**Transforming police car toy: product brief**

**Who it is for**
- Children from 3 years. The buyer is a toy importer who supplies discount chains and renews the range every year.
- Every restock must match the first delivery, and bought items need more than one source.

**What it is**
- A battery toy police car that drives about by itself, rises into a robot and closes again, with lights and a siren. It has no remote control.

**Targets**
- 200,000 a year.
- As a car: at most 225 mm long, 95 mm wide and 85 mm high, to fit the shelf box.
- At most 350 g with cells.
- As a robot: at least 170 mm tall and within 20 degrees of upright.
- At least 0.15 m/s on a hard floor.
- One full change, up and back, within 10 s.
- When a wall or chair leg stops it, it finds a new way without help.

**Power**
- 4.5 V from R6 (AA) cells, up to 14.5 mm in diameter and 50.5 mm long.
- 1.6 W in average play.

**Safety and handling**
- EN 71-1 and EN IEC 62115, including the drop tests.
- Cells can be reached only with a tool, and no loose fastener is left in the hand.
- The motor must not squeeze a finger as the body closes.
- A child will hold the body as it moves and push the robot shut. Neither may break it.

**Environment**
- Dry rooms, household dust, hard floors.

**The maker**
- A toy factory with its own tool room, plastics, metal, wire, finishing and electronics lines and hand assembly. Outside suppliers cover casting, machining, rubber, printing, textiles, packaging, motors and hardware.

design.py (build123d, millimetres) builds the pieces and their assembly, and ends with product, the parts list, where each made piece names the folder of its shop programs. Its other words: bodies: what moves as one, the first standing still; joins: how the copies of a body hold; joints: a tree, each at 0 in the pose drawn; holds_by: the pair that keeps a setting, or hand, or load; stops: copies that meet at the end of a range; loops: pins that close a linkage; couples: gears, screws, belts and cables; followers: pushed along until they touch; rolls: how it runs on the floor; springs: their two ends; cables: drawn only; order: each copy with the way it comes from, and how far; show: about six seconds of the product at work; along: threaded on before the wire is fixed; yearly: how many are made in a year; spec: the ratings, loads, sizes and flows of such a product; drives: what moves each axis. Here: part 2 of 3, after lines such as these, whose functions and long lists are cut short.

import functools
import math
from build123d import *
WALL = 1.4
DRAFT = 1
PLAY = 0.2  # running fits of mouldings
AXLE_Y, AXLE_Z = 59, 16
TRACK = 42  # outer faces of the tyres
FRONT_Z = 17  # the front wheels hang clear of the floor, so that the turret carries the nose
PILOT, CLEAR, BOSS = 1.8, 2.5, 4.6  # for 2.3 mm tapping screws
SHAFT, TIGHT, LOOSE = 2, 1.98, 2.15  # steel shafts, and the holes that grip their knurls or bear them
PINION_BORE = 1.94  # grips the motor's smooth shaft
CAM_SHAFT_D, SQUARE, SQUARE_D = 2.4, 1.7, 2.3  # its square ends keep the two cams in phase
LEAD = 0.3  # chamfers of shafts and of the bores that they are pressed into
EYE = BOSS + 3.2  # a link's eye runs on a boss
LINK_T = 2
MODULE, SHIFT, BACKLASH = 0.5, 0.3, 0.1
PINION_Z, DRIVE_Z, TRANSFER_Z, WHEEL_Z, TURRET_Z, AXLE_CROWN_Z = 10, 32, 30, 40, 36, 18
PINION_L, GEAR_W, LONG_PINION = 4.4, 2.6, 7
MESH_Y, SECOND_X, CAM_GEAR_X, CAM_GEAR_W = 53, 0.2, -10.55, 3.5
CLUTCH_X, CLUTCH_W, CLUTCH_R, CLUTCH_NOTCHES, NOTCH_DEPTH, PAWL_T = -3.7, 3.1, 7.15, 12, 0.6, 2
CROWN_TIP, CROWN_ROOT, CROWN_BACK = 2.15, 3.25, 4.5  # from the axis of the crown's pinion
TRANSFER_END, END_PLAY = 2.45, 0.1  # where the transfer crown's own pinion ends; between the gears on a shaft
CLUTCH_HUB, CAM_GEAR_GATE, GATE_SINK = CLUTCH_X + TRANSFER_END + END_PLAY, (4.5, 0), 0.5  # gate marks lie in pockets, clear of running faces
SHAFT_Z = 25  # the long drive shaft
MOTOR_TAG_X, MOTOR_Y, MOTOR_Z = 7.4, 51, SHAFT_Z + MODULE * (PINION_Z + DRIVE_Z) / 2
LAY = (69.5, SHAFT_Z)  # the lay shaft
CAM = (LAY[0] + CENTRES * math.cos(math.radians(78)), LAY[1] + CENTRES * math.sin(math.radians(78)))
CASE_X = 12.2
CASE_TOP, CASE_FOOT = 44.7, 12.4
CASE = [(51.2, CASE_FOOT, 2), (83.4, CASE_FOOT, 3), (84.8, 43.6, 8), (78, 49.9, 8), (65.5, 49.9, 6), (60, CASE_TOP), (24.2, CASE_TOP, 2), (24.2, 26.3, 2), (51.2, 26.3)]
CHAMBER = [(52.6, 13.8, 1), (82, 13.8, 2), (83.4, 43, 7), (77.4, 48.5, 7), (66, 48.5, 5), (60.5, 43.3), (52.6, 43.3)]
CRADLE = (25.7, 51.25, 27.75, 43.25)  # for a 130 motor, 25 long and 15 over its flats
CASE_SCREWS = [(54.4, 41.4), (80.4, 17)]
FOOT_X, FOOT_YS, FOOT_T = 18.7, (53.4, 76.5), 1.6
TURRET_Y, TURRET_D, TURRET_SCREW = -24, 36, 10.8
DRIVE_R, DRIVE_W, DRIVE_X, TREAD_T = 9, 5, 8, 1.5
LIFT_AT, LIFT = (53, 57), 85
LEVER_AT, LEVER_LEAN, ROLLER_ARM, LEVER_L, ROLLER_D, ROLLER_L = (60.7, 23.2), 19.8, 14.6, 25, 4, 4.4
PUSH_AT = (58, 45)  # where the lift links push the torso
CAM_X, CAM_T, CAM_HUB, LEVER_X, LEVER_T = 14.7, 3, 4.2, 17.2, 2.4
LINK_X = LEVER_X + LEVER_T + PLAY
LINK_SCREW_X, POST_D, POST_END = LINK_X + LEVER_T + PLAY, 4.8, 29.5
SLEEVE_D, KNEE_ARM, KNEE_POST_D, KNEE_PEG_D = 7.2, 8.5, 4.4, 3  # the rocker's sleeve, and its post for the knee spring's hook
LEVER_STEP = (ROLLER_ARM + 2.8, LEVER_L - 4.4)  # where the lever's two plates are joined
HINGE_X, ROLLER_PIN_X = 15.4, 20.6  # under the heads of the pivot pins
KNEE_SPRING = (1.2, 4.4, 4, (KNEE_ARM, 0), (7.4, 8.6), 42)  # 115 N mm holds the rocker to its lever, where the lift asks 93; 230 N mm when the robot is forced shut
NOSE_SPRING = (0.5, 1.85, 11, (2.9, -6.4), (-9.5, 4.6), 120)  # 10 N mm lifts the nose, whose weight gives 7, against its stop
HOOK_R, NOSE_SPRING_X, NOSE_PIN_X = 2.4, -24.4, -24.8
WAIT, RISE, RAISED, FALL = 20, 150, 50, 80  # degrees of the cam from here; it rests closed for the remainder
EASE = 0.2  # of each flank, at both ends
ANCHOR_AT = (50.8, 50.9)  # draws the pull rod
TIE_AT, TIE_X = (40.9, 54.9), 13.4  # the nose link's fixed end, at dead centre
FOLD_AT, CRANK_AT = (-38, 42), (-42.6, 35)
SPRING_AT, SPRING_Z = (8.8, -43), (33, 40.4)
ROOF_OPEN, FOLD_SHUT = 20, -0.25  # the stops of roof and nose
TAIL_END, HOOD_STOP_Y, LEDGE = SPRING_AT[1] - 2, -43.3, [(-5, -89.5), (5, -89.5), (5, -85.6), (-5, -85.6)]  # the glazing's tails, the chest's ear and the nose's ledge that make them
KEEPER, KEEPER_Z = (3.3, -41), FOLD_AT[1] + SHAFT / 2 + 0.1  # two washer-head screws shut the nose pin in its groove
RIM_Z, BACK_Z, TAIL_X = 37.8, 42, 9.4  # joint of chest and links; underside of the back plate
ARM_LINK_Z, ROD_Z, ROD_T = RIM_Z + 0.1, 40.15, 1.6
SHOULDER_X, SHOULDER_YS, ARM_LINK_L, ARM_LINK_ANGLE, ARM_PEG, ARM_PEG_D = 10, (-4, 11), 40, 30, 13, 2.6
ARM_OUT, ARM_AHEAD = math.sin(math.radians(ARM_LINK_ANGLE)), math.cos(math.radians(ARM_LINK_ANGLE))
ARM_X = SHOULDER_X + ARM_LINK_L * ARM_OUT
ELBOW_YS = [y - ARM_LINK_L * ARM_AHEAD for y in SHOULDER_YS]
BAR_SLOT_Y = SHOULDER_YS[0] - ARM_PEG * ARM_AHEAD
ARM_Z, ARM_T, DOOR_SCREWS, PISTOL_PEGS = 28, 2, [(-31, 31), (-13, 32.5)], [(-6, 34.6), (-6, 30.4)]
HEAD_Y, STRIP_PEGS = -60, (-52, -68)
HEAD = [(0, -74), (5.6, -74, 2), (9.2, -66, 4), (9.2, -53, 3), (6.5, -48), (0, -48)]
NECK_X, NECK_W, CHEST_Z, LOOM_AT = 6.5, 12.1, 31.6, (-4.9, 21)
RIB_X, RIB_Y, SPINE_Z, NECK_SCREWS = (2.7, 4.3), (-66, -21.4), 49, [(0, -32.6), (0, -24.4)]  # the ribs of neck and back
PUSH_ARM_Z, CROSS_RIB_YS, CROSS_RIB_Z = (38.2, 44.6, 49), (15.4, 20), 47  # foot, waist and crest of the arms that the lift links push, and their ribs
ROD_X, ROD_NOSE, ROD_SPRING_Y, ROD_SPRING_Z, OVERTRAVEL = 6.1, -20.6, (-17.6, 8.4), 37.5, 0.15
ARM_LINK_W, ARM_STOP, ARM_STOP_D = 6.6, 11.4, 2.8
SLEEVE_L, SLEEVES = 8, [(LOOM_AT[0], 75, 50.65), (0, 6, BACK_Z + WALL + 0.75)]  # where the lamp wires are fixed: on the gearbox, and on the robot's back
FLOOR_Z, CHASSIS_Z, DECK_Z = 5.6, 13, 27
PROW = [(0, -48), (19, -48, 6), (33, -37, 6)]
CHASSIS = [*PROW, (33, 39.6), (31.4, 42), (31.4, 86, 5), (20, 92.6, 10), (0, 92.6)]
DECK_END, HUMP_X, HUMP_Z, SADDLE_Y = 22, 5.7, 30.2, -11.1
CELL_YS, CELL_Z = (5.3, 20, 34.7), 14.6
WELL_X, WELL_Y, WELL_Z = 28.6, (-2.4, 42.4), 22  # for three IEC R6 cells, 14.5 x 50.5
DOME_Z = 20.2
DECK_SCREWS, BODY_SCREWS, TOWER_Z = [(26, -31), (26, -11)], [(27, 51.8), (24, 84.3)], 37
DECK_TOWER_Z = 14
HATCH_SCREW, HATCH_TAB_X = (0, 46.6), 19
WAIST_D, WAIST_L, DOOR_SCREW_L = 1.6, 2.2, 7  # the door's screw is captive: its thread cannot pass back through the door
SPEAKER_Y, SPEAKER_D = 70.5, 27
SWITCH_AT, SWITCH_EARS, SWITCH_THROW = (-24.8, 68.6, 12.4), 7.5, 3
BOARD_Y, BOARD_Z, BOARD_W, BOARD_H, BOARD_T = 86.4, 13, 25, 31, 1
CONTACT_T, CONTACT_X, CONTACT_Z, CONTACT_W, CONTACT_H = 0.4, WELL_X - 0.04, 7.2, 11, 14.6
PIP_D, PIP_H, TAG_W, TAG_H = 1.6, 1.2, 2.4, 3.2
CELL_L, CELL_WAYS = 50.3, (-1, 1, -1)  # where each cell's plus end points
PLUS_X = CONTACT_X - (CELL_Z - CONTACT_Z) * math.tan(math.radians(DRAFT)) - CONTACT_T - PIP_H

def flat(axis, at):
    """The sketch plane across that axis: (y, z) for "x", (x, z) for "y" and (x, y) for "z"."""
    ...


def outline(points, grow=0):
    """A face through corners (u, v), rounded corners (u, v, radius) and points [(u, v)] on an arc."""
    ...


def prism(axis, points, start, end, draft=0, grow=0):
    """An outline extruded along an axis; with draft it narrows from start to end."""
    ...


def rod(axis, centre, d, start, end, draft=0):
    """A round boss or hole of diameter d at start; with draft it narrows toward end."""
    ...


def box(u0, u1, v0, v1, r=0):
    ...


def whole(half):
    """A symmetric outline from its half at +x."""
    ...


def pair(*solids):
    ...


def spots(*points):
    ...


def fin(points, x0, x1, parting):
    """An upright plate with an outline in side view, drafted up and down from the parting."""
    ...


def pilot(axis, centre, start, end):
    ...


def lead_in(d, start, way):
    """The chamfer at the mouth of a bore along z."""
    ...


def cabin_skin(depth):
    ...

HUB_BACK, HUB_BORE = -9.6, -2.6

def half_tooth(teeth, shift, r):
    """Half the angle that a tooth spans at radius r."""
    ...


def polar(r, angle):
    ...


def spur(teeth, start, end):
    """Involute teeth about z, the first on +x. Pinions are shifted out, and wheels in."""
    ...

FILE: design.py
def crown(teeth):
    """A crown wheel about z whose pinion's axis lies at z = 0; the flanks open outward, as the pinion's pressure angle grows."""
    pitch, sections = MODULE * teeth / 2, []
    rim = pitch + min(0.16 * pitch, 1.3)
    for r in (pitch, rim):
        rolling = r * PINION_Z / teeth
        slope = math.tan(math.acos(MODULE * PINION_Z / 2 * math.cos(math.radians(20)) / rolling))
        half = lambda depth: math.pi * r / teeth - rolling * half_tooth(PINION_Z, SHIFT, rolling) - BACKLASH * 0.85 + (min(depth, 3.05) - rolling) * slope
        corners = [(side * max(half(depth), 0.12), -depth) for side, depth in ((1, CROWN_TIP), (1, 3.05), (1, CROWN_ROOT + 0.1), (-1, CROWN_ROOT + 0.1), (-1, 3.05), (-1, CROWN_TIP))]
        sections.append(flat("x", r) * outline(corners).outer_wire())
    tooth = Solid.make_loft(sections, ruled=True)
    return rod("z", (0, 0), 2 * rim + 0.3, -CROWN_BACK, -CROWN_ROOT).fuse(*(tooth.rotate(Axis.Z, 360 * k / teeth) for k in range(teeth)))


def make_pinion():
    with BuildPart() as gear:
        add(spur(PINION_Z, 0, PINION_L))
        Hole(PINION_BORE / 2)
        add(lead_in(PINION_BORE, 0, 1), mode=Mode.SUBTRACT)
    return gear.part


def make_drive_gear():
    with BuildPart() as gear:
        add([spur(DRIVE_Z, 0, GEAR_W), spur(PINION_Z, GEAR_W, GEAR_W + LONG_PINION)])
        Hole(TIGHT / 2)
        add(rod("z", (0, 0), LOOSE + 0.1, 0, GEAR_W, 2), mode=Mode.SUBTRACT)  # leads the knurl in
    return gear.part


def make_reduction_gear():
    with BuildPart() as gear:
        add([spur(WHEEL_Z, 0, GEAR_W), spur(PINION_Z, GEAR_W, GEAR_W + PINION_L)])
        Hole((CAM_SHAFT_D + LOOSE - SHAFT) / 2)
    return gear.part


def make_transfer_crown():
    with BuildPart() as gear:
        add([crown(TRANSFER_Z), spur(PINION_Z, -CROWN_ROOT, TRANSFER_END)])
        Hole(LOOSE / 2)
    return gear.part


def make_turret_crown():
    with BuildPart() as gear:
        add([crown(TURRET_Z), rod("z", (0, 0), 5, -CROWN_ROOT, -0.3)])
        Hole(TIGHT / 2)
        add(lead_in(TIGHT, -CROWN_BACK, 1), mode=Mode.SUBTRACT)
    return gear.part


def make_axle_crown():
    with BuildPart() as gear:
        add([crown(AXLE_CROWN_Z), rod("z", (0, 0), 4.6, -6.1, -1.5)])
        Hole(TIGHT / 2)
    return gear.part


def clutch_tooth(angle, tip, foot):
    """A tooth with flanks of 35 degrees, from the radius of its foot to that of its rounded tip."""
    apex = tip + 0.4 * (1 / math.sin(math.radians(35)) - 1)
    half = (apex - foot) * math.tan(math.radians(35))
    return outline([(foot, -half), (apex, 0, 0.4), (foot, half)]).rotate(Axis.Z, angle)


def make_clutch_gear():
    with BuildPart() as gear:
        add([spur(WHEEL_Z, 0, CLUTCH_W), rod("z", (0, 0), 4, CLUTCH_HUB, 0)])  # the hub keeps it off the drive gear
        add(prism("z", box(0, 3, -0.8, 0.8), CLUTCH_HUB, CLUTCH_HUB + GATE_SINK), mode=Mode.SUBTRACT)
        with BuildSketch(Plane.XY.offset(CLUTCH_W - PAWL_T - PLAY)):
            Circle(CLUTCH_R)
            add([clutch_tooth(360 * k / CLUTCH_NOTCHES, CLUTCH_R + NOTCH_DEPTH, CLUTCH_R - 1) for k in range(CLUTCH_NOTCHES)])
        extrude(amount=CLUTCH_W, mode=Mode.SUBTRACT)
        Hole(LOOSE / 2)
    return gear.part


def make_clutch_pinion():
    # Its three tapered arms click out of the notches at 0.065 N m, which is 0.24 N m at the cams
    rim = CLUTCH_R - 0.25
    with BuildPart() as pinion:
        with BuildSketch():
            Circle(3.5)
            for k in range(3):
                a = lambda degrees: math.radians(120 * k + degrees)
                add(outline([polar(3, a(-122)), polar(rim, a(-103)), [polar(rim, a(-50))], polar(rim, a(9)), polar(rim - 1, a(9)), [polar(rim - 1.35, a(-35))], (*polar(rim - 1.8, a(-80)), 0.4), polar(3, a(-74))]))
                add(clutch_tooth(120 * k, CLUTCH_R + NOTCH_DEPTH - 0.05, rim - 0.4))
        extrude(amount=PAWL_T)
        add(spur(PINION_Z, PAWL_T, CLUTCH_X - CAM_GEAR_X - CLUTCH_W + PAWL_T + 0.1))
        Hole(LOOSE / 2)
    return pinion.part


def make_cam_gear():
    with BuildPart() as gear:
        add(spur(WHEEL_Z, 0, CAM_GEAR_W))
        with BuildSketch(Plane.XY.offset(1.8)):
            Circle(7.4)
            Circle(2.8, mode=Mode.SUBTRACT)
        extrude(amount=CAM_GEAR_W, mode=Mode.SUBTRACT)
        Hole((CAM_SHAFT_D + TIGHT - SHAFT) / 2)
        add([lead_in(CAM_SHAFT_D, CAM_GEAR_W, -1), rod("z", CAM_GEAR_GATE, 2.4, 0, GATE_SINK, 20)], mode=Mode.SUBTRACT)
    return gear.part


def turned(point, centre, degrees):
    return centre + (Vector(*point) - centre).rotate(Axis.Z, degrees)


def on_lever(distance, lean=LEVER_LEAN):
    return Vector(*LEVER_AT) + Vector(0, distance).rotate(Axis.Z, -lean)


LIFT_LINK_L = (on_lever(LEVER_L) - Vector(*PUSH_AT)).length


@functools.cache
def cam_radii():
    """How far the lever's roller lies from the cam's axis, closed and raised."""
    reach = turned(PUSH_AT, Vector(*LIFT_AT), -LIFT) - Vector(*LEVER_AT)
    lean = math.degrees(math.atan2(reach.X, reach.Y) + math.acos((LEVER_L ** 2 + reach.length ** 2 - LIFT_LINK_L ** 2) / (2 * LEVER_L * reach.length)))
    return [(on_lever(ROLLER_ARM, a) - Vector(*CAM)).length for a in (LEVER_LEAN, lean)]


def cam_law(angle):
    """The roller's distance from the cam's axis after that turn: logarithmic spirals with eased ends, for an even pressure angle."""
    low, high = cam_radii()
    start, span, r0, r1 = (WAIT, RISE, low, high) if angle < WAIT + RISE + RAISED / 2 else (WAIT + RISE + RAISED, FALL, high, low)
    t = min(max((angle - start) / span, 0), 1)
    edge = min(t, 1 - t, EASE)
    part = (edge ** 2 / (2 * EASE) + min(t, 1 - t) - edge) / (1 - EASE)
    return r0 * (r1 / r0) ** (part if t < 0.5 else 1 - part)


def lever_turn(angle):
    """How far the cam has pushed the lever after that turn."""
    d = math.dist(CAM, LEVER_AT)
    opening = lambda r: math.degrees(math.acos((d ** 2 + ROLLER_ARM ** 2 - r ** 2) / (2 * d * ROLLER_ARM)))
    return opening(cam_law(angle)) - opening(cam_law(0))


def cam_flank(start, span):
    roller = lambda a: (on_lever(ROLLER_ARM, LEVER_LEAN - lever_turn(a)) - Vector(*CAM)).rotate(Axis.Z, -a)
    return [roller(a) - (roller(a + 0.01) - roller(a - 0.01)).normalized().rotate(Axis.Z, 90) * ROLLER_D / 2 for a in range(start, start + span + 1, 5)]


def make_cam():
    low, high = cam_radii()
    rise, fall = cam_flank(WAIT, RISE), cam_flank(WAIT + RISE + RAISED, FALL)
    with BuildPart() as cam:
        with BuildSketch():
            with BuildLine():
                Spline(*rise)
                RadiusArc(rise[-1], fall[0], high - ROLLER_D / 2)
                Spline(*fall)
                RadiusArc(fall[-1], rise[0], low - ROLLER_D / 2)
            make_face()
        extrude(amount=CAM_T / 2, both=True)
        Cylinder(2.5, CAM_HUB)
        half = SQUARE / 2 - 0.02
        square = box(-half, half, -half, half)
        add([prism("z", square, -CAM_HUB, CAM_HUB), *(prism("z", square, way * CAM_HUB / 2, way * (CAM_HUB / 2 - 0.6), 25, grow=0.2) for way in (1, -1))], mode=Mode.SUBTRACT)
    return cam.part


def link(length, width, thickness):
    """A flat link along x with an eye at each end."""
    with BuildPart() as part:
        add([prism("z", box(0, length, -width / 2, width / 2), 0, thickness), *(rod("z", (x, 0), EYE, 0, thickness) for x in (0, length))])
        with Locations((0, 0), (length, 0)):
            Hole((BOSS + PLAY) / 2)
    return part.part


def make_rocker():
    # It carries the roller on a steel pin; the lever turns on its sleeve, and the knee spring hooks into its post
    wire, a = KNEE_SPRING[0], ROLLER_ARM
    with BuildPart() as rocker:
        add([prism("z", [(0, -3.6), (KNEE_ARM, -2.7), (a, -2.2), (a, 2.2), (KNEE_ARM, 2.7), (0, 3.6)], 0, LEVER_T), rod("z", (0, 0), SLEEVE_D + 2.2, 0, LEVER_T)])
        add([rod("z", (0, 0), SLEEVE_D, LEVER_T, POST_END - PLAY - LEVER_X, 0.5), rod("z", (a, 0), 5, 0, ROLLER_PIN_X - LEVER_X)])
        add(rod("z", (KNEE_ARM, 0), KNEE_POST_D + 0.02, LEVER_T, KNEE_X + coil_ends(KNEE_SPRING)[0].Z - HOOK_R - LEVER_X, 0.5))
        add([rod("z", (0, 0), POST_D + PLAY, 0, 14, 0.5), rod("z", (KNEE_ARM, 0), wire + 0.1, 0, 14), rod("z", (a, 0), TIGHT, 0, 14)], mode=Mode.SUBTRACT)
    return rocker.part


def knee_peg():
    """Where the lever's peg takes the straight leg of the knee spring."""
    wire, _, _, _, tip, _ = KNEE_SPRING
    way = (Vector(*tip) - coil_ends(KNEE_SPRING)[1]).normalized()
    return tuple(Vector(*tip) - way * 2 + way.rotate(Axis.Z, -90) * (wire + KNEE_PEG_D) / 2)[:2]


def make_right_lever():
    # Cranked: its outer plate lies on the rocker and stops the rocker's post, and its inner plate carries the lift link
    (u, v), stop, outer, (start, end) = knee_peg(), KNEE_POST_D / 2, LINK_X - LEVER_X, LEVER_STEP
    plate = [(0, 0), (4, stop), (ROLLER_ARM - 3.6, stop), (ROLLER_ARM - 2.6, 2.8), (start + 1, 2.8), (start + 1, 7.1), (u, v + 2.6, 3), (0, 4.6)]
    with BuildPart() as lever:
        add([prism("z", plate, outer, outer + LEVER_T), rod("z", (0, 0), SLEEVE_D + 3.2, outer, outer + LEVER_T), rod("z", (u, v), KNEE_PEG_D, outer, outer + LEVER_T + 2.4)])
        add(prism("z", [(start, 0), (end, 0), (end, 7, 1.5), (start, 7.4)], 0, outer + LEVER_T, 0.6))
        add(prism("z", [(start, -2.6, 0.6), (LEVER_L, -3.4), (LEVER_L, 3.4), (end - 0.5, 6.2), (start, 6.2)], 0, LEVER_T))
        add([rod("z", (LEVER_L, 0), EYE, 0, LEVER_T), rod("z", (LEVER_L, 0), BOSS, LEVER_T, LINK_SCREW_X - LEVER_X)])
        add([rod("z", (0, 0), SLEEVE_D + PLAY, -1, 6), rod("z", (LEVER_L, 0), PILOT, -1, 6)], mode=Mode.SUBTRACT)
    return lever.part


def make_left_lever():
    with BuildPart() as lever:
        add(mirror(make_right_lever(), Plane.XZ, mode=Mode.PRIVATE))
    return lever.part


def make_roller():
    with BuildPart() as roller:
        Cylinder(ROLLER_D / 2, ROLLER_L)
        Hole(LOOSE / 2)
    return roller.part


def make_lift_link():
    return link(LIFT_LINK_L, 6, LEVER_T)


def coil_ends(spring):
    """Where the legs of a close-wound coil about z leave it, and the degrees that it winds. It runs anticlockwise down to z = 0."""
    wire, r, turns, first, last, _ = spring
    start, end = (math.atan2(v, u) + way * math.acos(r / math.hypot(u, v)) for (u, v), way in ((first, 1), (last, -1)))
    wound = math.degrees(end - start) % 360 + 360 * turns
    return Vector(*polar(r, start), wound / 360 * (wire + 0.01)), Vector(*polar(r, end), 0), wound


def torsion_spring(spring, hook_end=None):
    """With hook_end the first leg turns down, to that level."""
    wire, r, _, first, last, _ = spring
    top, bottom, _ = coil_ends(spring)
    with BuildPart() as part:
        with BuildSketch(Plane.XY.offset(-wire / 2 - 0.02)):
            Circle(r + wire / 2 + 0.02)
            Circle(r - wire / 2 - 0.02, mode=Mode.SUBTRACT)
        extrude(amount=top.Z + wire + 0.04)
        for root, tip, hook in ((top, first, hook_end), (bottom, last, None)):
            with BuildLine() as leg:
                if hook:
                    FilletPolyline(root, (*tip, root.Z), (*tip, hook), radius=HOOK_R)
                else:
                    Line(root, (*tip, root.Z))
            with BuildSketch(Plane(root, z_dir=Vector(*tip, root.Z) - root)):
                Circle(wire / 2)
            sweep(path=leg.wire())
    return part.part


KNEE_X = LINK_X + LEVER_T + KNEE_SPRING[0] / 2 + 0.05
KNEE_HOOK = LEVER_X + 1 - KNEE_X


def make_right_knee_spring():
    return torsion_spring(KNEE_SPRING, KNEE_HOOK)


def make_left_knee_spring():
    with BuildPart() as spring:
        add(mirror(make_right_knee_spring(), Plane.XZ, mode=Mode.PRIVATE))
    return spring.part


def make_nose_spring():
    return torsion_spring(NOSE_SPRING)


def case_saddles():
    """Half bores in the joint of the gearbox: the motor's two bosses and tags, and the drive shaft."""
    return [rod("y", (0, MOTOR_Z), 10.1, 22, 27), prism("x", box(22, 27, MOTOR_Z - 1.6, MOTOR_Z + 1.6), 0, MOTOR_TAG_X + 1.2, DRAFT), rod("y", (0, MOTOR_Z), 6.1, 50, 54), rod("y", (0, SHAFT_Z), LOOSE, 48, 54)]


HINGE_LUG = [(44, CASE_TOP - 0.6), (59.6, CASE_TOP - 0.6), (55.9, 59.9, 2.9), (49.6, 59.9, 2.9)]
TIE_LUG = [(42, CASE_TOP - 0.6), (59.6, CASE_TOP - 0.6), (55.9, 59.9, 2.9), (34.4, 59.2, 3.2)]


def case_half(left):
    inner = CASE_X - WALL
    with BuildPart() as case:
        add(prism("x", CASE, 0, CASE_X, DRAFT))
        add(prism("x", box(33.6, 59.7, CASE_TOP - 1, CASE_TOP + 0.15), CASE_X, 0, 0.6))
        add(prism("x", TIE_LUG if left else HINGE_LUG, inner, CASE_X))
        feet = [prism("x", box(y - 3.6, y + 3.6, CASE_FOOT, CASE_FOOT + FOOT_T), 0, FOOT_X + 2.6, 0.55) for y in FOOT_YS]
        add([foot - prism("z", [(FOOT_X, y + 1.2), [(FOOT_X - 1.2, y)], (FOOT_X, y - 1.2), (25, y - 1.4), (25, y + 1.4)], 10, 16) for foot, y in zip(feet, FOOT_YS)])
        add([prism("x", CHAMBER, 0, inner, DRAFT), prism("x", box(*CRADLE), 0, inner, DRAFT)], mode=Mode.SUBTRACT)
        # Bosses set the gears' end play
        add([rod("x", at, 5.2, inner, end, DRAFT) for at, end in ((CAM, SECOND_X + PLAY if left else END_PLAY - CAM_GEAR_X), (LAY, CROWN_BACK + END_PLAY / 2 if left else END_PLAY - CAM_GEAR_X))])
        add([rod("x", at, BOSS + 0.4, inner, 0, 0.6) for at in CASE_SCREWS])
        add([rod("x", LIFT_AT, 5.2, inner, TAIL_X + PLAY), rod("x", ANCHOR_AT, 5, inner, TAIL_X + PLAY), rod("x", LIFT_AT, 5.2, CASE_X, HINGE_X, 0.6), rod("x", CAM, 5, CASE_X, CAM_X - CAM_HUB / 2 - 0.15)])
        add([rod("x", LEVER_AT, POST_D + 1.4, CASE_X, LEVER_X - 0.1, DRAFT), rod("x", LEVER_AT, POST_D, LEVER_X - 0.1, POST_END, 0.5)])
        holes = [*case_saddles(), rod("x", CAM, CAM_SHAFT_D + LOOSE - SHAFT, 0, 14), rod("x", (AXLE_Y, AXLE_Z), 3, 0, 14), *(rod("x", at, TIGHT if left else LOOSE, 0, 14) for at in (LAY, ANCHOR_AT))]
        holes += [rod("x", LIFT_AT, TIGHT, 0, HINGE_X), pilot("x", LEVER_AT, POST_END, POST_END - 5.8), rod("x", LEVER_AT, 3, inner - 0.5, LEVER_X - 1.4, DRAFT), rod("x", LEVER_AT, 2.3, LEVER_X - 1.4, POST_END - 7, DRAFT)]
        if left:
            holes += [rod("x", at, d + 0.55, 0, inner - 1.4, DRAFT) for at, d in ((CAM, CAM_SHAFT_D), (LAY, SHAFT))]
            add(rod("x", TIE_AT, 5, TAIL_X + 0.6, TIE_X - 0.1))
            holes += [rod("x", TIE_AT, TIGHT, 9, 16), *(pilot("x", at, 0, inner) for at in CASE_SCREWS)]
        else:
            holes += [rod("x", at, CLEAR + 0.25, 0, 13, 0.6) for at in CASE_SCREWS]
        add(holes, mode=Mode.SUBTRACT)
    return case.part


def make_left_gearbox_half():
    return case_half(True)


def make_right_gearbox_half():
    with BuildPart() as case:
        add(case_half(False).mirror(Plane.YZ))
    return case.part


TURRET_TOP, TURRET_FLOOR, TURRET_SEAT = 17.8, 2.2, 7


def turret_ribs(start):
    ribs = [prism("z", box(DRIVE_X - 1.8, DRIVE_X - 0.15, -4.5, 4.5), start, DRIVE_R, 0.6)]
    return pair(*ribs)


def wheel_windows(half, z):
    return pair(prism("z", box(DRIVE_X - 0.15, DRIVE_X + DRIVE_W + 0.6, -half, half, 0.5), z - 0.1, z + 1.3))


def make_turret_housing():
    with BuildPart() as housing:
        add(rod("z", (0, 0), TURRET_D, DRIVE_R, TURRET_TOP, DRAFT))
        add(rod("z", (0, 0), 8, TURRET_TOP, TURRET_TOP + 0.6))
        # The car's weight rests on this ring, whose drag keeps the turret on course until the car is blocked
        add(rod("z", (0, 0), 31.8, TURRET_TOP, DOME_Z - 1.35) - rod("z", (0, 0), 29.4, TURRET_TOP, DOME_Z))
        add([rod("z", (0, 0), TURRET_D - 2.6, DRIVE_R, TURRET_TOP - 1.2, DRAFT), *wheel_windows(5.4, TURRET_TOP - 1.2)], mode=Mode.SUBTRACT)
        add([*turret_ribs(TURRET_TOP - 1.2), *(rod("z", (0, y), BOSS + 0.15, TURRET_TOP - 1, DRIVE_R - 0.6, 0.6) for y in (-TURRET_SCREW, TURRET_SCREW))])
        add([rod("z", (0, 0), LOOSE, 10, 20), rod("x", (0, DRIVE_R), LOOSE, -10, 10), *(pilot("z", (0, y), DRIVE_R - 0.6, TURRET_TOP - 1.4) for y in (-TURRET_SCREW, TURRET_SCREW))], mode=Mode.SUBTRACT)
    return housing.part


def make_turret_cover():
    screws = [(0, -TURRET_SCREW), (0, TURRET_SCREW)]
    with BuildPart() as cover:
        add(rod("z", (0, 0), TURRET_D, DRIVE_R, TURRET_FLOOR, 5))
        fillet(cover.edges().sort_by(Axis.Z)[0], 1)
        add([rod("z", (0, 0), TURRET_D - 2.6, DRIVE_R, TURRET_FLOOR + 1.2, 5), *wheel_windows(7.5, TURRET_FLOOR)], mode=Mode.SUBTRACT)
        add([*turret_ribs(TURRET_FLOOR + 1.2), *(rod("z", at, 7.6, TURRET_FLOOR + 1, DRIVE_R, DRAFT) for at in screws)])
        add([rod("x", (0, DRIVE_R), LOOSE, -10, 10), *(s for at in screws for s in (rod("z", at, 5.2, TURRET_FLOOR, TURRET_SEAT, DRAFT), rod("z", at, CLEAR, 0, 10), rod("z", at, BOSS + 0.15, DRIVE_R - 0.6, 10)))], mode=Mode.SUBTRACT)
    return cover.part


def drive_wheel(bore):
    with BuildPart() as wheel:
        with BuildSketch(Plane.XZ):
            r, w = DRIVE_R - TREAD_T, DRIVE_W / 2
            half = [(bore / 2, w), (2.4, w), (2.5, 0.7), (r - 1.5, 0.7), (r - 1.4, w), (r - 0.3, w), (r, w - 0.4)]
            add(outline([*half, *((u, -v) for u, v in half[::-1])]))
        revolve()
    return wheel.part


def make_drive_wheel():
    return drive_wheel(TIGHT)


def make_floating_wheel():
    # Its wide bore leaves the weight on the driven wheel
    return drive_wheel(SHAFT + 0.5)


def make_drive_tyre():
    with BuildPart() as band:
        with BuildSketch(Plane.XZ):
            r, w = (DRIVE_R - TREAD_T) * 0.975, DRIVE_W / 2 - 0.1  # it is stretched onto its wheel
            add(outline([(r, -w), (DRIVE_R - 0.05, -w, 0.6), (DRIVE_R, 0), (DRIVE_R - 0.05, w, 0.6), (r, w)]))
        revolve()
    return band.part


def towers():
    """The chassis' hollow screw towers: where, and how high."""
    return [(at, DECK_TOWER_Z) for at in spots(*DECK_SCREWS)] + [(at, TOWER_Z) for at in spots(*BODY_SCREWS)]


def well(grow, top):
    return prism("z", box(-WELL_X - grow, WELL_X + grow, WELL_Y[0] - grow, WELL_Y[1] + grow), FLOOR_Z, top, DRAFT)


def hatch_windows():
    return pair(prism("z", box(HATCH_TAB_X - 4.2, HATCH_TAB_X + 4.2, WELL_Y[0] - 3.6, WELL_Y[0] + 1.5), WELL_Z + 2, FLOOR_Z + WALL, 3))


# End of the well, middle and width of each contact plate
CONTACTS = [(1, CELL_YS[0], CONTACT_W), (-1, CELL_YS[2], CONTACT_W), *((side, (a + b) / 2, CONTACT_W + b - a) for side, a, b in ((-1, *CELL_YS[:2]), (1, *CELL_YS[1:])))]


def tag_slots():
    return [prism("z", box(side * (WELL_X - 1.35), side * (WELL_X - 0.25), y - side * 2.9, y - side * (w / 2 + 0.05)), WELL_Z, WELL_Z + 2) for side, y, w in CONTACTS[:2]]

def make_chassis():
    floor = FLOOR_Z + WALL
    with BuildPart() as chassis:
        add(prism("z", whole(CHASSIS), CHASSIS_Z, FLOOR_Z, 3))
        add(pair(prism("z", box(31, 37.6, -33, 37, 1.5), CHASSIS_Z - 1.3, CHASSIS_Z)))  # sills
        add(prism("z", whole(CHASSIS), CHASSIS_Z, floor, 3, grow=-1.6), mode=Mode.SUBTRACT)
        # Battery well, turret dome and screw towers open downward
        add([well(1.5, WELL_Z + 1.5), rod("z", (0, TURRET_Y), TURRET_D + 5, FLOOR_Z, DOME_Z, DRAFT), *(rod("z", at, 7.6, FLOOR_Z, top, 0.6) for at, top in towers())])
        add([prism("z", box(-9, 9, -7.4, -3), FLOOR_Z, DOME_Z, DRAFT), *pair(prism("z", box(WELL_X + 0.6, 30.9, 39, 44.1), FLOOR_Z + 1, CHASSIS_Z - 0.5, DRAFT))])
        add([prism("z", box(-5.4, 5.4, 43, 51), FLOOR_Z + 1, floor + 1.3), rod("z", HATCH_SCREW, BOSS + 0.2, floor, 14.5, 0.6), prism("z", box(-2, 2, 43, HATCH_SCREW[1]), floor, 14.5, 0.6)])
        add([well(0, WELL_Z), rod("z", (0, TURRET_Y), TURRET_D + 2.4, FLOOR_Z, DOME_Z - 1.3, DRAFT), *(rod("z", at, 5.3, FLOOR_Z, top - WALL, 0.6) for at, top in towers())], mode=Mode.SUBTRACT)
        add([*hatch_windows(), prism("z", box(-4, 4, 41, 49.7), FLOOR_Z, floor)], mode=Mode.SUBTRACT)
        # Ribs between the cells, and slots for the contacts
        add([prism("z", box(-22, 22, (a + b) / 2 - 0.7, (a + b) / 2 + 0.7), WELL_Z, CELL_Z + 3, DRAFT) for a, b in zip(CELL_YS, CELL_YS[1:])])
        lips = [(side, sorted((y + way * (w / 2 - 1.2), y + way * (w / 2 + 3)))) for side, y, w in CONTACTS for way in (1, -1)]
        add([prism("z", box(side * (WELL_X - 2.4), side * (WELL_X + 0.6), *span), WELL_Z + 0.5, floor, 0.6) for side, span in lips])
        add([prism("z", box(side * (WELL_X - 1.2), side * WELL_X, y - w / 2 - 0.35, y + w / 2 + 0.35), FLOOR_Z, WELL_Z, DRAFT) for side, y, w in CONTACTS], mode=Mode.SUBTRACT)
        # Bearings of the spindle, the drive shaft and the rear axle
        add([rod("z", (0, TURRET_Y), 5, DOME_Z - 1, SHAFT_Z - CROWN_BACK - 0.1), prism("z", box(-3.4, 3.4, SADDLE_Y - 1, SADDLE_Y + 1), DOME_Z - 0.5, SHAFT_Z + 0.9, DRAFT)])
        add(pair(prism("z", box(29.6, 31.4, AXLE_Y - 3.6, AXLE_Y + 3.6), CHASSIS_Z, AXLE_Z + 2.7, DRAFT), prism("z", box(29.5, 30.9, AXLE_Y - 3.7, AXLE_Y + 3.7), FLOOR_Z + 1, CHASSIS_Z, 0.6), rod("x", (AXLE_Y, AXLE_Z), 4.4, 30.5, TRACK + HUB_BACK - PLAY)))
        # Seats of gearbox, switch, speaker and board
        feet, ears = spots(*((FOOT_X, y) for y in FOOT_YS)), [(SWITCH_AT[0], SWITCH_AT[1] + way * SWITCH_EARS) for way in (1, -1)]
        add([*(rod("z", at, BOSS + 0.2, floor, CASE_FOOT + 0.16, 0.6) for at in feet), *(rod("z", at, BOSS, floor, SWITCH_AT[2], 0.6) for at in ears)])
        add(rod("z", (0, SPEAKER_Y), SPEAKER_D + 2.6, floor, floor + 2) - rod("z", (0, SPEAKER_Y), SPEAKER_D + 0.1, floor, floor + 2))
        add(pair(prism("z", box(BOARD_W / 2 - 1.4, BOARD_W / 2 + 1.6, BOARD_Y - 1.5, BOARD_Y + BOARD_T + 1.5), floor, 20, 0.6)))
        r = LOOSE / 2
        add([
            prism("z", box(-BOARD_W / 2 - 0.15, BOARD_W / 2 + 0.15, BOARD_Y - 0.1, BOARD_Y + BOARD_T + 0.1), 20, BOARD_Z, 0.6),
            prism("y", [(r, SHAFT_Z), [(0, SHAFT_Z - r)], (-r, SHAFT_Z), (-r - 0.3, 27), (r + 0.3, 27)], SADDLE_Y - 2, SADDLE_Y + 2),
            rod("z", (0, TURRET_Y), LOOSE, 17, 22), *pair(rod("x", (AXLE_Y, AXLE_Z), LOOSE, 28.6, 34)),
            *(rod("z", at, CLEAR, top - 2, top + 1) for at, top in towers()), *(pilot("z", at, CASE_FOOT + 0.2, floor - 0.3) for at in feet), *(rod("z", at, 1.6, SWITCH_AT[2], floor, 0.5) for at in ears), pilot("z", HATCH_SCREW, floor, 13.2),
            *(prism("z", box(x - 0.8, x + 0.8, SPEAKER_Y - half, SPEAKER_Y + half, 0.7), 5, floor + 0.5) for x, half in ((-7, 6), (-3.5, 8.5), (0, 9.5), (3.5, 8.5), (7, 6))),
            prism("z", box(SWITCH_AT[0] - 2.2, SWITCH_AT[0] + 2.2, SWITCH_AT[1] - 4, SWITCH_AT[1] + 4, 0.5), 5, floor + 0.5),
            *tag_slots(),
        ], mode=Mode.SUBTRACT)
    return chassis.part


def make_battery_door():
    top = FLOOR_Z + WALL
    with BuildPart() as door:
        add(prism("z", box(-WELL_X + 0.3, WELL_X - 0.3, WELL_Y[0] + 0.3, WELL_Y[1] - 0.3, 0.8), FLOOR_Z, top))
        add(prism("z", box(-3.7, 3.7, 41, 49.4, 1), FLOOR_Z, top))
        y = WELL_Y[0]
        add(pair(prism("x", [(y - 2, top + 0.3), (y + 0.3, top + 0.1), (y + 0.4, top - 0.5), (y + 2.4, top - 0.5), (y + 1.6, top + 1.3), (y - 2, top + 1.3)], HATCH_TAB_X - 3, HATCH_TAB_X + 3)))
        add([rod("z", HATCH_SCREW, WAIST_D + PLAY, 0, 10), *(prism("z", box(-8, 8, y, y + 1), 0, FLOOR_Z + 0.3) for y in (32, 34.5, 37))], mode=Mode.SUBTRACT)
    return door.part


def deck_shell(grow):
    """The deck's outside, or with a negative grow the room in it."""
    end = DECK_END + (grow < 0) * 2
    plan = prism("z", whole([*PROW, (33, end), (0, end)]), CHASSIS_Z, DECK_Z + grow, 3, grow=grow)
    instep = prism("x", [(-50, 0), (-50, 21.4 + 1.1 * grow), (-36, DECK_Z + 0.4 + 1.1 * grow), (30, DECK_Z + 5), (30, 0)], -40, 40)
    hump = prism("z", box(-HUMP_X - grow, HUMP_X + grow, -30 - grow, end - 0.3, 2), DECK_Z - 2, HUMP_Z + grow, 3)
    shin = prism("x", [(1 - 2 * grow, DECK_Z - 2), (end - 0.7, DECK_Z - 2), (end - 1.2, 37 + grow, 1), (15 - grow / 2, 37 + grow, 2), (11 - grow / 2, 33.4 + grow)], 20, 34) & prism("z", box(23.4 - grow, 30.5 + grow, -5, 30), DECK_Z - 2, 38, DRAFT)
    return (plan & instep).fuse(hump, *pair(shin))


def make_foot_deck():
    with BuildPart() as deck:
        add(deck_shell(0))
        add([prism("z", box(x - 1.6, x + 1.6, -34, -18, 1.2), DECK_Z - 0.5, DECK_Z + 0.6) for x in (-22, -17, -12, 12, 17, 22)])  # toes
        # Seats for the chest and the arms of the closed car
        add(pair(prism("z", box(2.8, 4.2, -28, -21), HUMP_Z - 0.5, CHEST_Z), prism("z", box(ARM_X - 1.4, ARM_X + 1.4, -32, -8), DECK_Z - 0.5, ARM_Z - PLAY)))
        add(deck_shell(-1.6), mode=Mode.SUBTRACT)
        roof = HUMP_Z - 1.5
        add([*(rod("z", at, BOSS + 0.3, DECK_Z - 1, DECK_TOWER_Z, 0.6) for at in spots(*DECK_SCREWS)), rod("z", (0, TURRET_Y), 5.2, roof, SHAFT_Z + 0.2, DRAFT), prism("z", box(-4.6, 4.6, SADDLE_Y - 0.7, SADDLE_Y + 0.7), roof, SHAFT_Z + LOOSE / 2)])
        add([*(pilot("z", at, DECK_TOWER_Z, DECK_Z - 1.5) for at in spots(*DECK_SCREWS)), rod("z", (0, TURRET_Y), LOOSE, SHAFT_Z, roof)], mode=Mode.SUBTRACT)
    return deck.part


def contact_blank(cells):
    """A contact's outline, and its pips on the axes of the cells. A single one has a solder tag."""
    half = CONTACT_W / 2 + (cells - 1) * (CELL_YS[1] - CELL_YS[0]) / 2
    middles = [0] if cells == 1 else [-half + CONTACT_W / 2, half - CONTACT_W / 2]
    top = [(half, CONTACT_H + TAG_H, 0.5), (half - TAG_W, CONTACT_H + TAG_H, 0.5), (half - TAG_W, CONTACT_H, 0.4)] if cells == 1 else [(half, CONTACT_H, 0.8)]
    return [(-half, 0, 0.5), (half, 0, 0.5), *top, (-half, CONTACT_H, 0.8)], [(x, CELL_Z - CONTACT_Z) for x in middles]


def contact(cells):
    # A pip takes a cell's plus end, or centres the spring for its minus end
    plate, pips = contact_blank(cells)
    with BuildPart() as part:
        add(prism("z", plate, 0, CONTACT_T))
        add([rod("z", at, PIP_D + 2 * PIP_H, CONTACT_T, CONTACT_T + PIP_H, 45) for at in pips])
        add([rod("z", at, PIP_D + 2 * PIP_H, 0, PIP_H, 45) for at in pips], mode=Mode.SUBTRACT)
    return part.part


def make_end_contact():
    return contact(1)


def make_bridge_contact():
    return contact(2)


def shaft(length, d=SHAFT):
    with BuildPart() as part:
        Cylinder(d / 2, length, align=(Align.CENTER, Align.CENTER, Align.MIN))
        chamfer(part.edges().filter_by(GeomType.CIRCLE), LEAD)
    return part.part


LONG_SHAFT_L, CAM_SHAFT_L = 2 * (TRACK + HUB_BORE), 2 * CAM_X + CAM_HUB  # the hubs are pressed home, and leave the wheels their end play
CROSS_PIN_L, DRIVE_AXLE_L, SPINDLE_L, NOSE_PIN_L = 24, 2 * (DRIVE_X + DRIVE_W) - 1, 16, 43
STUB_L, LINK_PIN_L, PIVOT_PIN_L, STUB_HEAD, STUB_HEAD_T = 11.8, 5.5, 8, 3.6, 0.8


def make_long_shaft():
    return shaft(LONG_SHAFT_L)


def make_cam_shaft():
    with BuildPart() as part:
        add(shaft(CAM_SHAFT_L, SQUARE_D))
        add(prism("z", box(-SQUARE / 2, SQUARE / 2, -SQUARE / 2, SQUARE / 2), 0, CAM_SHAFT_L), mode=Mode.INTERSECT)
        add(rod("z", (0, 0), CAM_SHAFT_D, CAM_HUB, CAM_SHAFT_L - CAM_HUB))
    return part.part


def make_cross_pin():
    return shaft(CROSS_PIN_L)


def make_drive_axle():
    return shaft(DRIVE_AXLE_L)


def make_spindle():
    return shaft(SPINDLE_L)


def headed_pin(length):
    with BuildPart() as pin:
        with BuildSketch(Plane.XZ):
            add(outline([(0, -STUB_HEAD_T), (STUB_HEAD / 2, -STUB_HEAD_T, 0.3), (STUB_HEAD / 2, 0), (SHAFT / 2, 0), (SHAFT / 2, length - 0.3), (SHAFT / 2 - 0.15, length), (0, length)]))
        revolve()
    return pin.part


def make_stub_axle():
    return headed_pin(STUB_L)


def make_link_pin():
    return headed_pin(LINK_PIN_L)


def make_pivot_pin():
    return headed_pin(PIVOT_PIN_L)


def make_nose_pin():
    return headed_pin(NOSE_PIN_L)


def make_sound_board():
    with BuildPart() as board:
        with BuildSketch():
            Rectangle(BOARD_W, BOARD_H)
        extrude(amount=BOARD_T)
    return board.part


# Compression springs: diameter, wire, active coils, free and fitted length
ROOF_SPRING = (3.2, 0.35, 10, 10, SPRING_Z[1] - SPRING_Z[0])
ROD_SPRING = (5, 0.35, 17, 45, ROD_SPRING_Y[1] - ROD_SPRING_Y[0])  # 1.7 N shuts the side panels and starts the closing stroke
CELL_SPRING = (5, 0.45, 4, 8, 2 * PLUS_X + PIP_H - CELL_L + 0.04)  # 2.5 N on the shortest cell, 3.9 N on the longest


def coil_spring(d, wire, coils, free, fitted):
    with BuildPart() as spring:
        with BuildSketch():
            Circle(d / 2)
            Circle(d / 2 - wire, mode=Mode.SUBTRACT)
        extrude(amount=fitted)
    return spring.part


def make_roof_spring():
    return coil_spring(*ROOF_SPRING)


def make_rod_spring():
    return coil_spring(*ROD_SPRING)


def make_cell_spring():
    return coil_spring(*CELL_SPRING)


SHOULDERS = spots(*((SHOULDER_X, y) for y in SHOULDER_YS))
BACK_SCREWS = [*SHOULDERS, (0, HEAD_Y), *NECK_SCREWS]
TAIL_STEPS = [(44.6, 62.6), (45.4, 61.8), (49, 61.8), (49.8, 61), (53.6, 61), (54.4, 60.2), (58, 59.9)]
HEEL_Z = turned(ANCHOR_AT, Vector(*LIFT_AT), LIFT).Y + SHAFT / 2 + 0.03
TAIL_HEM = [(59.9, HEEL_Z), (57, HEEL_Z), (55.2, 54, 2), (47.6, 53), (40, 46.4, 4), (24, 45.6), (21.5, BACK_Z)]
TAIL_ROOM = [(15.4, BACK_Z), (29, 58.6), (43, 60.8), (57, 58.4), (61, 58.2), (61, 36), (15.3, 36)]


def tapered(x):
    return prism("y", [(-x, BACK_Z), (x, BACK_Z), (x - 0.3, 72), (-x + 0.3, 72)], -99, 99)


def make_torso():
    top, r, (fy, fz) = BACK_Z + WALL, LOOSE / 2, FOLD_AT
    with BuildPart() as torso:
        add(prism("z", whole([*HEAD[:-1], (NECK_X, -23), (12.2, -20, 2), (12.2, -8.4), (21.6, -6, 2), (21.6, 2, 4), (19.8, 10, 6), (21.6, 22, 6), (21.6, 40, 2), (15.6, 40, 1), (15.6, 24), (12.8, 21.5), (0, 21.5)]), BACK_Z, top))
        # The tail rises between the louvres to the lift hinge; its heels meet the anchor pin at the end of the lift
        add(prism("x", [(13.6, BACK_Z), (28.4, 60.1, 4), (41, 62.4), *TAIL_STEPS, (58.3, 58), (59.9, 57), *TAIL_HEM], -12, 12) & tapered(TAIL_X + 0.15))
        add(prism("x", TAIL_ROOM, -12, 12) & tapered(TAIL_X - 1.85), mode=Mode.SUBTRACT)
        add(prism("z", box(-3.5, 3.5, 31.2, 32.8), 60, 67, DRAFT) & cabin_skin(WALL + 0.02))  # the roof rests on it
        y, z = PUSH_AT
        low, waist, high = PUSH_ARM_Z
        crest = [(y - 5.4, waist), (47, waist, 4), (40, high, 6), (18, high, 6), (10, top - 0.1)]  # its waist clears the rear body at the end of the lift
        arm = fin([(12, BACK_Z), (20, low, 6), (50, low, 8), (y + 3.9, BACK_Z), (y + 3.8, z + 3.8, 3.6), (y - 3.4, z + 3.8, 3), *crest], LEVER_X - 0.03, LEVER_X + LEVER_T + 0.03, BACK_Z)
        add(pair(arm, rod("x", PUSH_AT, BOSS, LEVER_X + 1, LINK_SCREW_X)))
        # Two cross ribs pass under the nose link and tie each push arm to the tail, so that the plate does not twist
        inner, outer = TAIL_X - WALL, LEVER_X + LEVER_T / 2
        span = [(inner, BACK_Z), (inner + 0.8, low + 0.2), (outer, low + 0.2), (outer + 0.2, BACK_Z), (outer, CROSS_RIB_Z)]
        roots = [(inner + 0.4, CROSS_RIB_Z)], [(12.4, CROSS_RIB_Z, 3), (inner + 0.4, CROSS_RIB_Z + 2.6)]
        add(pair(*(fin(span + root, at, at + WALL, BACK_Z).rotate(Axis.Z, 90) for at, root in zip(CROSS_RIB_YS, roots))))
        # Two deep ribs make a channel of the neck, and run on along the back to the tail; a block under the plate carries the nose pin
        add(pair(fin([(fy + 2, top - 0.1), (RIB_Y[1], SPINE_Z, 6), (20.2, SPINE_Z), (15.5, top - 0.1)], *RIB_X, BACK_Z)))
        add(pair(fin(box(*RIB_Y, CHEST_Z + WALL + 0.1, BACK_Z), *RIB_X, BACK_Z), rod("z", KEEPER, BOSS + 0.2, BACK_Z, KEEPER_Z - 6.5, 0.6)))
        add([prism("z", box(-NECK_X, NECK_X, fy - 2.7, fy + 2.7), BACK_Z, fz - 2.4), *pair(prism("z", box(6.3, 7.6, HEAD_Y - 4, HEAD_Y + 4), BACK_Z, BACK_Z - 1))])
        add([prism("z", box(-9, 9, KEEPER[1] - 3.4, fy + 1), KEEPER_Z, top), *(pilot("z", at, KEEPER_Z, KEEPER_Z - 5.5) for at in spots(KEEPER))], mode=Mode.SUBTRACT)
        add([
            rod("x", LIFT_AT, LOOSE, -12, 12), prism("x", [(fy - r, fz), [(fy, fz - r)], (fy + r, fz), (fy + r + 0.1, fz + 3), (fy - r - 0.1, fz + 3)], -9, 9), *pair(rod("x", PUSH_AT, PILOT, 16, 23)), rod("z", LOOM_AT, 5, 58, 44, DRAFT),
            *(rod("z", at, CLEAR, 41, 44) for at in [*BACK_SCREWS, *((0, y) for y in STRIP_PEGS)]),
        ], mode=Mode.SUBTRACT)
    return torso.part


# Blocks of the chest: outline at the rim, the depth that it reaches, and its slope
NECK = (box(-NECK_W, NECK_W, -47, -10, 2.5), CHEST_Z, 2)
RIBCAGE = (whole([(0, -17.4), (14, -17.4, 3), (22, -13, 4), (22, 1, 5), (14.4, 10), (0, 10)]), CHEST_Z, 8)
BELLY = (box(-14.6, 14.6, 0, 21.6, 3), CHEST_Z, 6)
BREAST = ([(4.6, -13, 3), (21.4, -13, 3), (21.4, 0, 4), (4.6, 5, 3)], 28.4, 12)
HIP = ([(7, 13, 2), (17, 13, 2), (22.6, 19, 2), (22.6, 21.5), (7, 21.5)], 30.4, 5)
THIGH = (box(13.2, 22.7, 17, 47, 2.5), 28.7, 5)


def chest_shell(depth):
    block = lambda shape, z, slope: prism("z", shape, RIM_Z, z + depth, slope, grow=-depth)
    first, *others = *(block(*b) for b in (NECK, RIBCAGE, BELLY)), *pair(*(block(*b) for b in (BREAST, THIGH)))
    return first.fuse(*others)


def neck_way(start, end):
    """The notch through which the torso's ribs leave the chest and enter the head."""
    x = RIB_X[1] + 0.05
    return prism("y", whole([(0, CHEST_Z + WALL), (x, CHEST_Z + WALL), (x + 0.7, BACK_Z), (0, BACK_Z)]), start, end)


def make_chest():
    fy, fz = FOLD_AT
    with BuildPart() as chest:
        add(chest_shell(0))
        add(pair(prism("z", HIP[0], RIM_Z, CHEST_Z + 0.6, HIP[2])))
        # Armour: badge, belly plates, buckle and knees
        plates = [[(-3.6, -9), (3.6, -9), (2.6, 1), (0, 4), (-2.6, 1)], *(box(-9 + k, 9 - k, 6 + 3.4 * k, 8.4 + 3.4 * k, 0.8) for k in range(3)), [(-5, 16.2), (5, 16.2), (3, 20), (-3, 20)]]
        add([prism("z", plate, CHEST_Z + 0.5, CHEST_Z - 1) for plate in plates])
        add(pair(prism("z", [(15.6, 36), (20.3, 36), (20.3, 42), (18, 44.6), (15.6, 42)], THIGH[1] + 0.5, THIGH[1] - 1), prism("z", [(8.4, -9.4), (18, -9.4), (18, -6.6), (8.4, -3)], BREAST[1] + 0.5, BREAST[1] - 0.5)))
        add([chest_shell(WALL), *pair(prism("z", HIP[0], RIM_Z, CHEST_Z + 0.6 + WALL, HIP[2], grow=-WALL))], mode=Mode.SUBTRACT)
        # Posts carry the arm links and the back
        floors = [BREAST[1] + 1 if y < 0 else CHEST_Z + 1 for x, y in SHOULDERS]
        add([s for at, z in zip(SHOULDERS, floors) for s in (rod("z", at, 6.6, z, RIM_Z, DRAFT), rod("z", at, BOSS + 0.04, RIM_Z, BACK_Z, 0.5))])
        floor = CHEST_Z + WALL
        add([rod("z", SPRING_AT, 2.2, SPRING_Z[0], SPRING_Z[0] + 2), *(rod("z", at, BOSS + 0.3, floor, BACK_Z, 0.6) - pilot("z", at, BACK_Z, floor + 0.6) for at in NECK_SCREWS)])
        add(neck_way(-50, -44), mode=Mode.SUBTRACT)
        # A trough holds the rod spring and bears the pull rod
        start, end = ROD_SPRING_Y
        add([*pair(prism("z", box(2.6, 4, start - 2, end + 1.4), floor, ROD_Z - 0.1, 0.6)), prism("z", box(-3.3, 3.3, end - 0.04, end + 1.4), floor, ROD_Z - 0.1, 0.6)])
        add(prism("z", box(-0.6, 0.6, start, end), floor, ROD_SPRING_Z - ROD_SPRING[0] / 2 - 0.1))
        # Stops for the arm links, shut, and for the roof's tails, open
        at = Vector(SHOULDER_X, SHOULDER_YS[0]) + Vector(-(ARM_LINK_W + ARM_STOP_D) / 2, -ARM_STOP).rotate(Axis.Z, ARM_LINK_ANGLE)
        add(pair(rod("z", at, ARM_STOP_D, RIM_Z, ARM_LINK_Z + LINK_T), rod("z", at, ARM_STOP_D + 0.16, floor, RIM_Z, 0.6) & chest_shell(WALL / 2)))
        y, z, _ = turned((TAIL_END, SPRING_Z[1]), Vector(*FOLD_AT), ROOF_OPEN)
        add(pair(prism("z", box(NECK_W - WALL, NECK_W, y - 0.4, y + 1.4), RIM_Z, z)))
        # Ears on the right take the nose spring's leg, and the hood when the nose is folded right down
        leg = fy + NOSE_SPRING[3][0] + NOSE_SPRING[0] / 2
        add([prism("z", box(x, WALL / 2 - NECK_W, y, y + 1.6), RIM_Z, CHEST_Z, 0.6) for x, y in ((-21, leg - 0.02), (-15.2, HOOD_STOP_Y))])
        add([pilot("z", at, BACK_Z, z + 0.6) for at, z in zip(SHOULDERS, floors)], mode=Mode.SUBTRACT)
    return chest.part


FACE_Z = 28.4


def skull(depth):
    block = prism("z", whole(HEAD), BACK_Z, FACE_Z + depth, 4, grow=-depth)
    return block & prism("y", whole([(0, FACE_Z - 0.4 + depth), (3.5, FACE_Z + 0.1 + depth), (10, FACE_Z + 5 + 1.3 * depth), (10, 50), (0, 50)]), -80, -40)


def make_head():
    with BuildPart() as head:
        add(skull(0))
        # Crest, brow, cheek guards and mouth plate
        add(prism("z", [(-1.3, -72.6), (1.3, -72.6), (1.7, -65), (0, -62.4), (-1.7, -65)], FACE_Z + 0.6, FACE_Z - 1.4))
        add(prism("z", [(-3.2, -57.6), (0, -59.2), (3.2, -57.6), (2.2, -50.4), (-2.2, -50.4)], FACE_Z + 0.6, FACE_Z - 1.1))
        add([s & skull(0).moved(Pos(0, 0, -0.9)) for s in pair(prism("z", [(1.2, -63.6), (7.6, -67.4), (7.8, -65.2), (1.2, -62)], 25, 34), prism("z", [(4.2, -58.6), (7.8, -60.6), (7.6, -54), (4, -51.4)], 25, 34))])
        add([s - skull(0).moved(Pos(0, 0, 0.4)) for s in pair(prism("z", [(1.6, -61.4), (6.6, -64), (6.4, -61.4), (2.4, -59.8)], 25, 34))], mode=Mode.SUBTRACT)  # eyes
        add([skull(WALL), neck_way(-51, -46)], mode=Mode.SUBTRACT)
        add(rod("z", (0, HEAD_Y), BOSS + 0.3, FACE_Z + 1, BACK_Z, 0.6))
        add(pilot("z", (0, HEAD_Y), BACK_Z, FACE_Z + WALL + 0.3), mode=Mode.SUBTRACT)
    return head.part


ROD_BEAM = [(20.2, ROD_Z), (24.2, 45.9), (46, 45.9), (ANCHOR_AT[0] + 2.9, 47.2)]  # its underside


def anchor_slot():
    """The anchor pin climbs this closed slot as the torso rises. In the closed car it lets go, and the rod spring holds the arms on their stops."""
    (y, z), r = ANCHOR_AT, LOOSE / 2
    return box(y - r, y + r + OVERTRAVEL, z - r - 0.5, HEEL_Z + 0.4, r - 0.1)


def make_pull_rod():
    y, top, tab = ANCHOR_AT[0], ROD_Z + ROD_T, ROD_SPRING_Y[0]
    notch = [(13.9, -12, 0.5), (13.9, -14), (11.8, -16.3), (8.2, -16.3), (ROD_X, -14)]  # for the shoulder's hub
    with BuildPart() as part:
        add(prism("z", whole([(0, ROD_NOSE), (25.8, ROD_NOSE, 1.5), (25.8, -12, 1.5), *notch, (ROD_X, 14, 1), (4, 20.2), (0, 20.2)]), ROD_Z, top))
        eye = [(y + 2.8, HEEL_Z + 1.9, 2), (y - 2.7, HEEL_Z + 1.9, 2), (y - 3.6, 48.6, 2)]
        add(prism("x", [(14, ROD_Z), *ROD_BEAM, *eye, (22, 49), (16.4, top + 0.3), (15.6, top), (14, top)], -3, 3) & prism("y", [(-2.6, 40), (2.6, 40), (2.3, 58), (-2.3, 58)], 0, 60))
        add(prism("z", box(-2.3, 2.3, tab - 1.8, tab + 0.02), ROD_Z, ROD_SPRING_Z - 2.3, 0.6))  # seat of the rod spring
        half, slot = (ARM_PEG_D + PLAY) / 2, BAR_SLOT_Y - 0.08  # the slot's rear side bears on the peg
        add([prism("x", anchor_slot(), -3, 3), *pair(prism("z", box(SHOULDER_X + ARM_PEG * ARM_OUT - half, SHOULDER_X + ARM_PEG + half, slot - half, slot + half, half - 0.1), 39, 43))], mode=Mode.SUBTRACT)
    return part.part


def make_arm_link():
    with BuildPart() as part:
        add(link(ARM_LINK_L, ARM_LINK_W, LINK_T))
        # The shoulder's hub fills the room between chest and back, so that the arm cannot sag
        add(rod("z", (0, 0), EYE - 0.4, LINK_T, BACK_Z - 0.1 - ARM_LINK_Z) - rod("z", (0, 0), BOSS + PLAY, BACK_Z - ARM_LINK_Z, LINK_T))
        add(rod("z", (ARM_PEG, 0), ARM_PEG_D, LINK_T, ROD_Z + ROD_T - ARM_LINK_Z))
    return part.part


def make_nose_link():
    # Its bow is wide and thick, so that it hardly springs
    with BuildPart() as part:
        with BuildSketch(flat("x", TIE_X)):
            with BuildLine():
                FilletPolyline(CRANK_AT, (-35.2, 35), (-23.6, 47.6), (-3, 56.4), (18, 57.4), (33, 51.4), TIE_AT, radius=6)
                offset(amount=2.4)
            make_face()
            with Locations(TIE_AT, CRANK_AT):
                Circle(2.7)
                Circle(LOOSE / 2, mode=Mode.SUBTRACT)
        extrude(amount=LINK_T + 1)
        add([prism("x", box(*span, 25, 65), TIE_X + LINK_T, 20) for span in ((-50, -31), (24, 50))], mode=Mode.SUBTRACT)
    return part.part


ARM_HUB = TRACK + HUB_BACK - PLAY - ARM_X
ELBOW_TOP = ARM_LINK_Z + LINK_T + PLAY / 2


def make_arm():
    # It is symmetric about x = 0, and serves both sides
    with BuildPart() as arm:
        add(prism("x", [(-67, 16, 4.4), (-57, 10.6, 4.4), (-41.5, ARM_Z, 3), (-3, ARM_Z, 2), (-3, 37.2, 2), (-45, 37.2, 4)], -ARM_T / 2, ARM_T / 2))
        pegs = [rod("x", at, 2, -3.2, 3.2) for at in PISTOL_PEGS]
        add([rod("x", (-AXLE_Y, FRONT_Z), 6, -ARM_HUB, ARM_HUB), *(peg.chamfer(0.3, None, peg.edges().filter_by(GeomType.CIRCLE)) for peg in pegs)])
        add([s for y in ELBOW_YS for s in (rod("z", (0, y), 6.4, 33, RIM_Z), rod("z", (0, y), BOSS, RIM_Z, ELBOW_TOP))])
        add([rod("x", (-AXLE_Y, FRONT_Z), LOOSE, -4, 4), *(rod("x", at, CLEAR, -4, 4) for at in DOOR_SCREWS), *(pilot("z", (0, y), ELBOW_TOP, 34.2) for y in ELBOW_YS)], mode=Mode.SUBTRACT)
    return arm.part


PISTOL_T = 2.2


def make_pistol():
    with BuildPart() as pistol:
        add(prism("x", [(-9, 28, 1), (-3.4, 28, 1), (-2.4, 32), (2, 32, 1), (3, 33.2), (12, 33.2), (12, 32.8), (15, 32.8, 0.4), (15, 36.2, 0.4), (12, 36.2), (12, 35.8), (6, 35.8), (5, 37.2), (-9, 37.2, 1)], -PISTOL_T / 2, PISTOL_T / 2))
        add([prism("x", box(y, y + 0.9, 33.6, 36.4), side * 0.7, side * 2) for y in (-2, 0, 2) for side in (1, -1)], mode=Mode.SUBTRACT)
        add([rod("x", at, 2.05, -2, 2) for at in PISTOL_PEGS], mode=Mode.SUBTRACT)
    return pistol.part


# Bought parts


def tapping_screw(length, flange=0, d=2.3):
    rim = [(flange / 2, 0), (flange / 2, 0.5), (2.2, 0.5), (2.2, 1), (1.45, 1.7), (0, 1.7)] if flange else [(0.95 * d, 0), (0.95 * d, 0.48 * d), (0.65 * d, 0.83 * d), (0, 0.83 * d)]
    with BuildPart() as screw:
        with BuildSketch(Plane.XZ):
            add(outline([(0, -length), (0.1 * d, -length), (d / 2, -length + (1 if flange else 0.8 * d)), (d / 2, 0), *rim]))
        revolve()
        with BuildSketch(Plane.XY.offset(0.9)):
            Rectangle(2.2, 0.5)
            Rectangle(0.5, 2.2)
        extrude(amount=2, mode=Mode.SUBTRACT)
    return screw.part


def make_door_screw():
    with BuildPart() as screw:
        add(tapping_screw(DOOR_SCREW_L))
        add(rod("z", (0, 0), 3, -WAIST_L, 0) - rod("z", (0, 0), WAIST_D, -WAIST_L, 0), mode=Mode.SUBTRACT)
    return screw.part


def make_motor():
    with BuildPart() as motor:
        add(rod("z", (0, 0), 20, -25, 0) & prism("z", box(-11, 11, -7.5, 7.5), -25, 0))
        add([rod("z", (0, 0), 10, -27, -25), rod("z", (0, 0), 6, 0, 1.6), *pair(prism("z", box(MOTOR_TAG_X - 0.15, MOTOR_TAG_X + 0.15, -0.8, 0.8), -28, -25))])
        add(rod("z", (0, 0), SHAFT + 0.06, -24, 2), mode=Mode.SUBTRACT)
    return motor.part


def make_motor_shaft():
    with BuildPart() as part:
        add(rod("z", (0, 0), SHAFT, -23.95, 9.5))
    return part.part


def make_cell():
    with BuildPart() as cell:
        Cylinder(7.15, 49.1, align=(Align.CENTER, Align.CENTER, Align.MIN))
        chamfer(cell.edges().filter_by(GeomType.CIRCLE), 0.4)
        add(rod("z", (0, 0), 5.1, 49.1, CELL_L))
    return cell.part


def make_led():
    with BuildPart() as led:
        with BuildSketch(Plane.XZ):
            add(outline([(0, 0), (1.9, 0), (1.9, 1), (1.5, 1), (1.5, 3.66), [(1.06, 4.72)], (0, 5.16)]))
        revolve()
        add([prism("z", box(x - 0.25, x + 0.25, -0.25, 0.25), -4, 0) for x in (-1.25, 1.25)])
    return led.part


def make_loom_sleeve():
    with BuildPart() as sleeve:
        with BuildSketch(Plane.XZ):
            SlotOverall(5.1, 1.5)
            SlotOverall(4.5, 0.9, mode=Mode.SUBTRACT)
        extrude(amount=SLEEVE_L)
    return sleeve.part


def make_speaker():
    with BuildPart() as speaker:
        with BuildSketch(Plane.XZ):
            r = SPEAKER_D / 2
            add(outline([(0, 1.2), (r - 1.5, 0.4), (r - 1.5, 0), (r, 0), (r, 2), (8, 3), (7, 3), (7, 4.8), (0, 4.8)]))
        revolve()
    return speaker.part
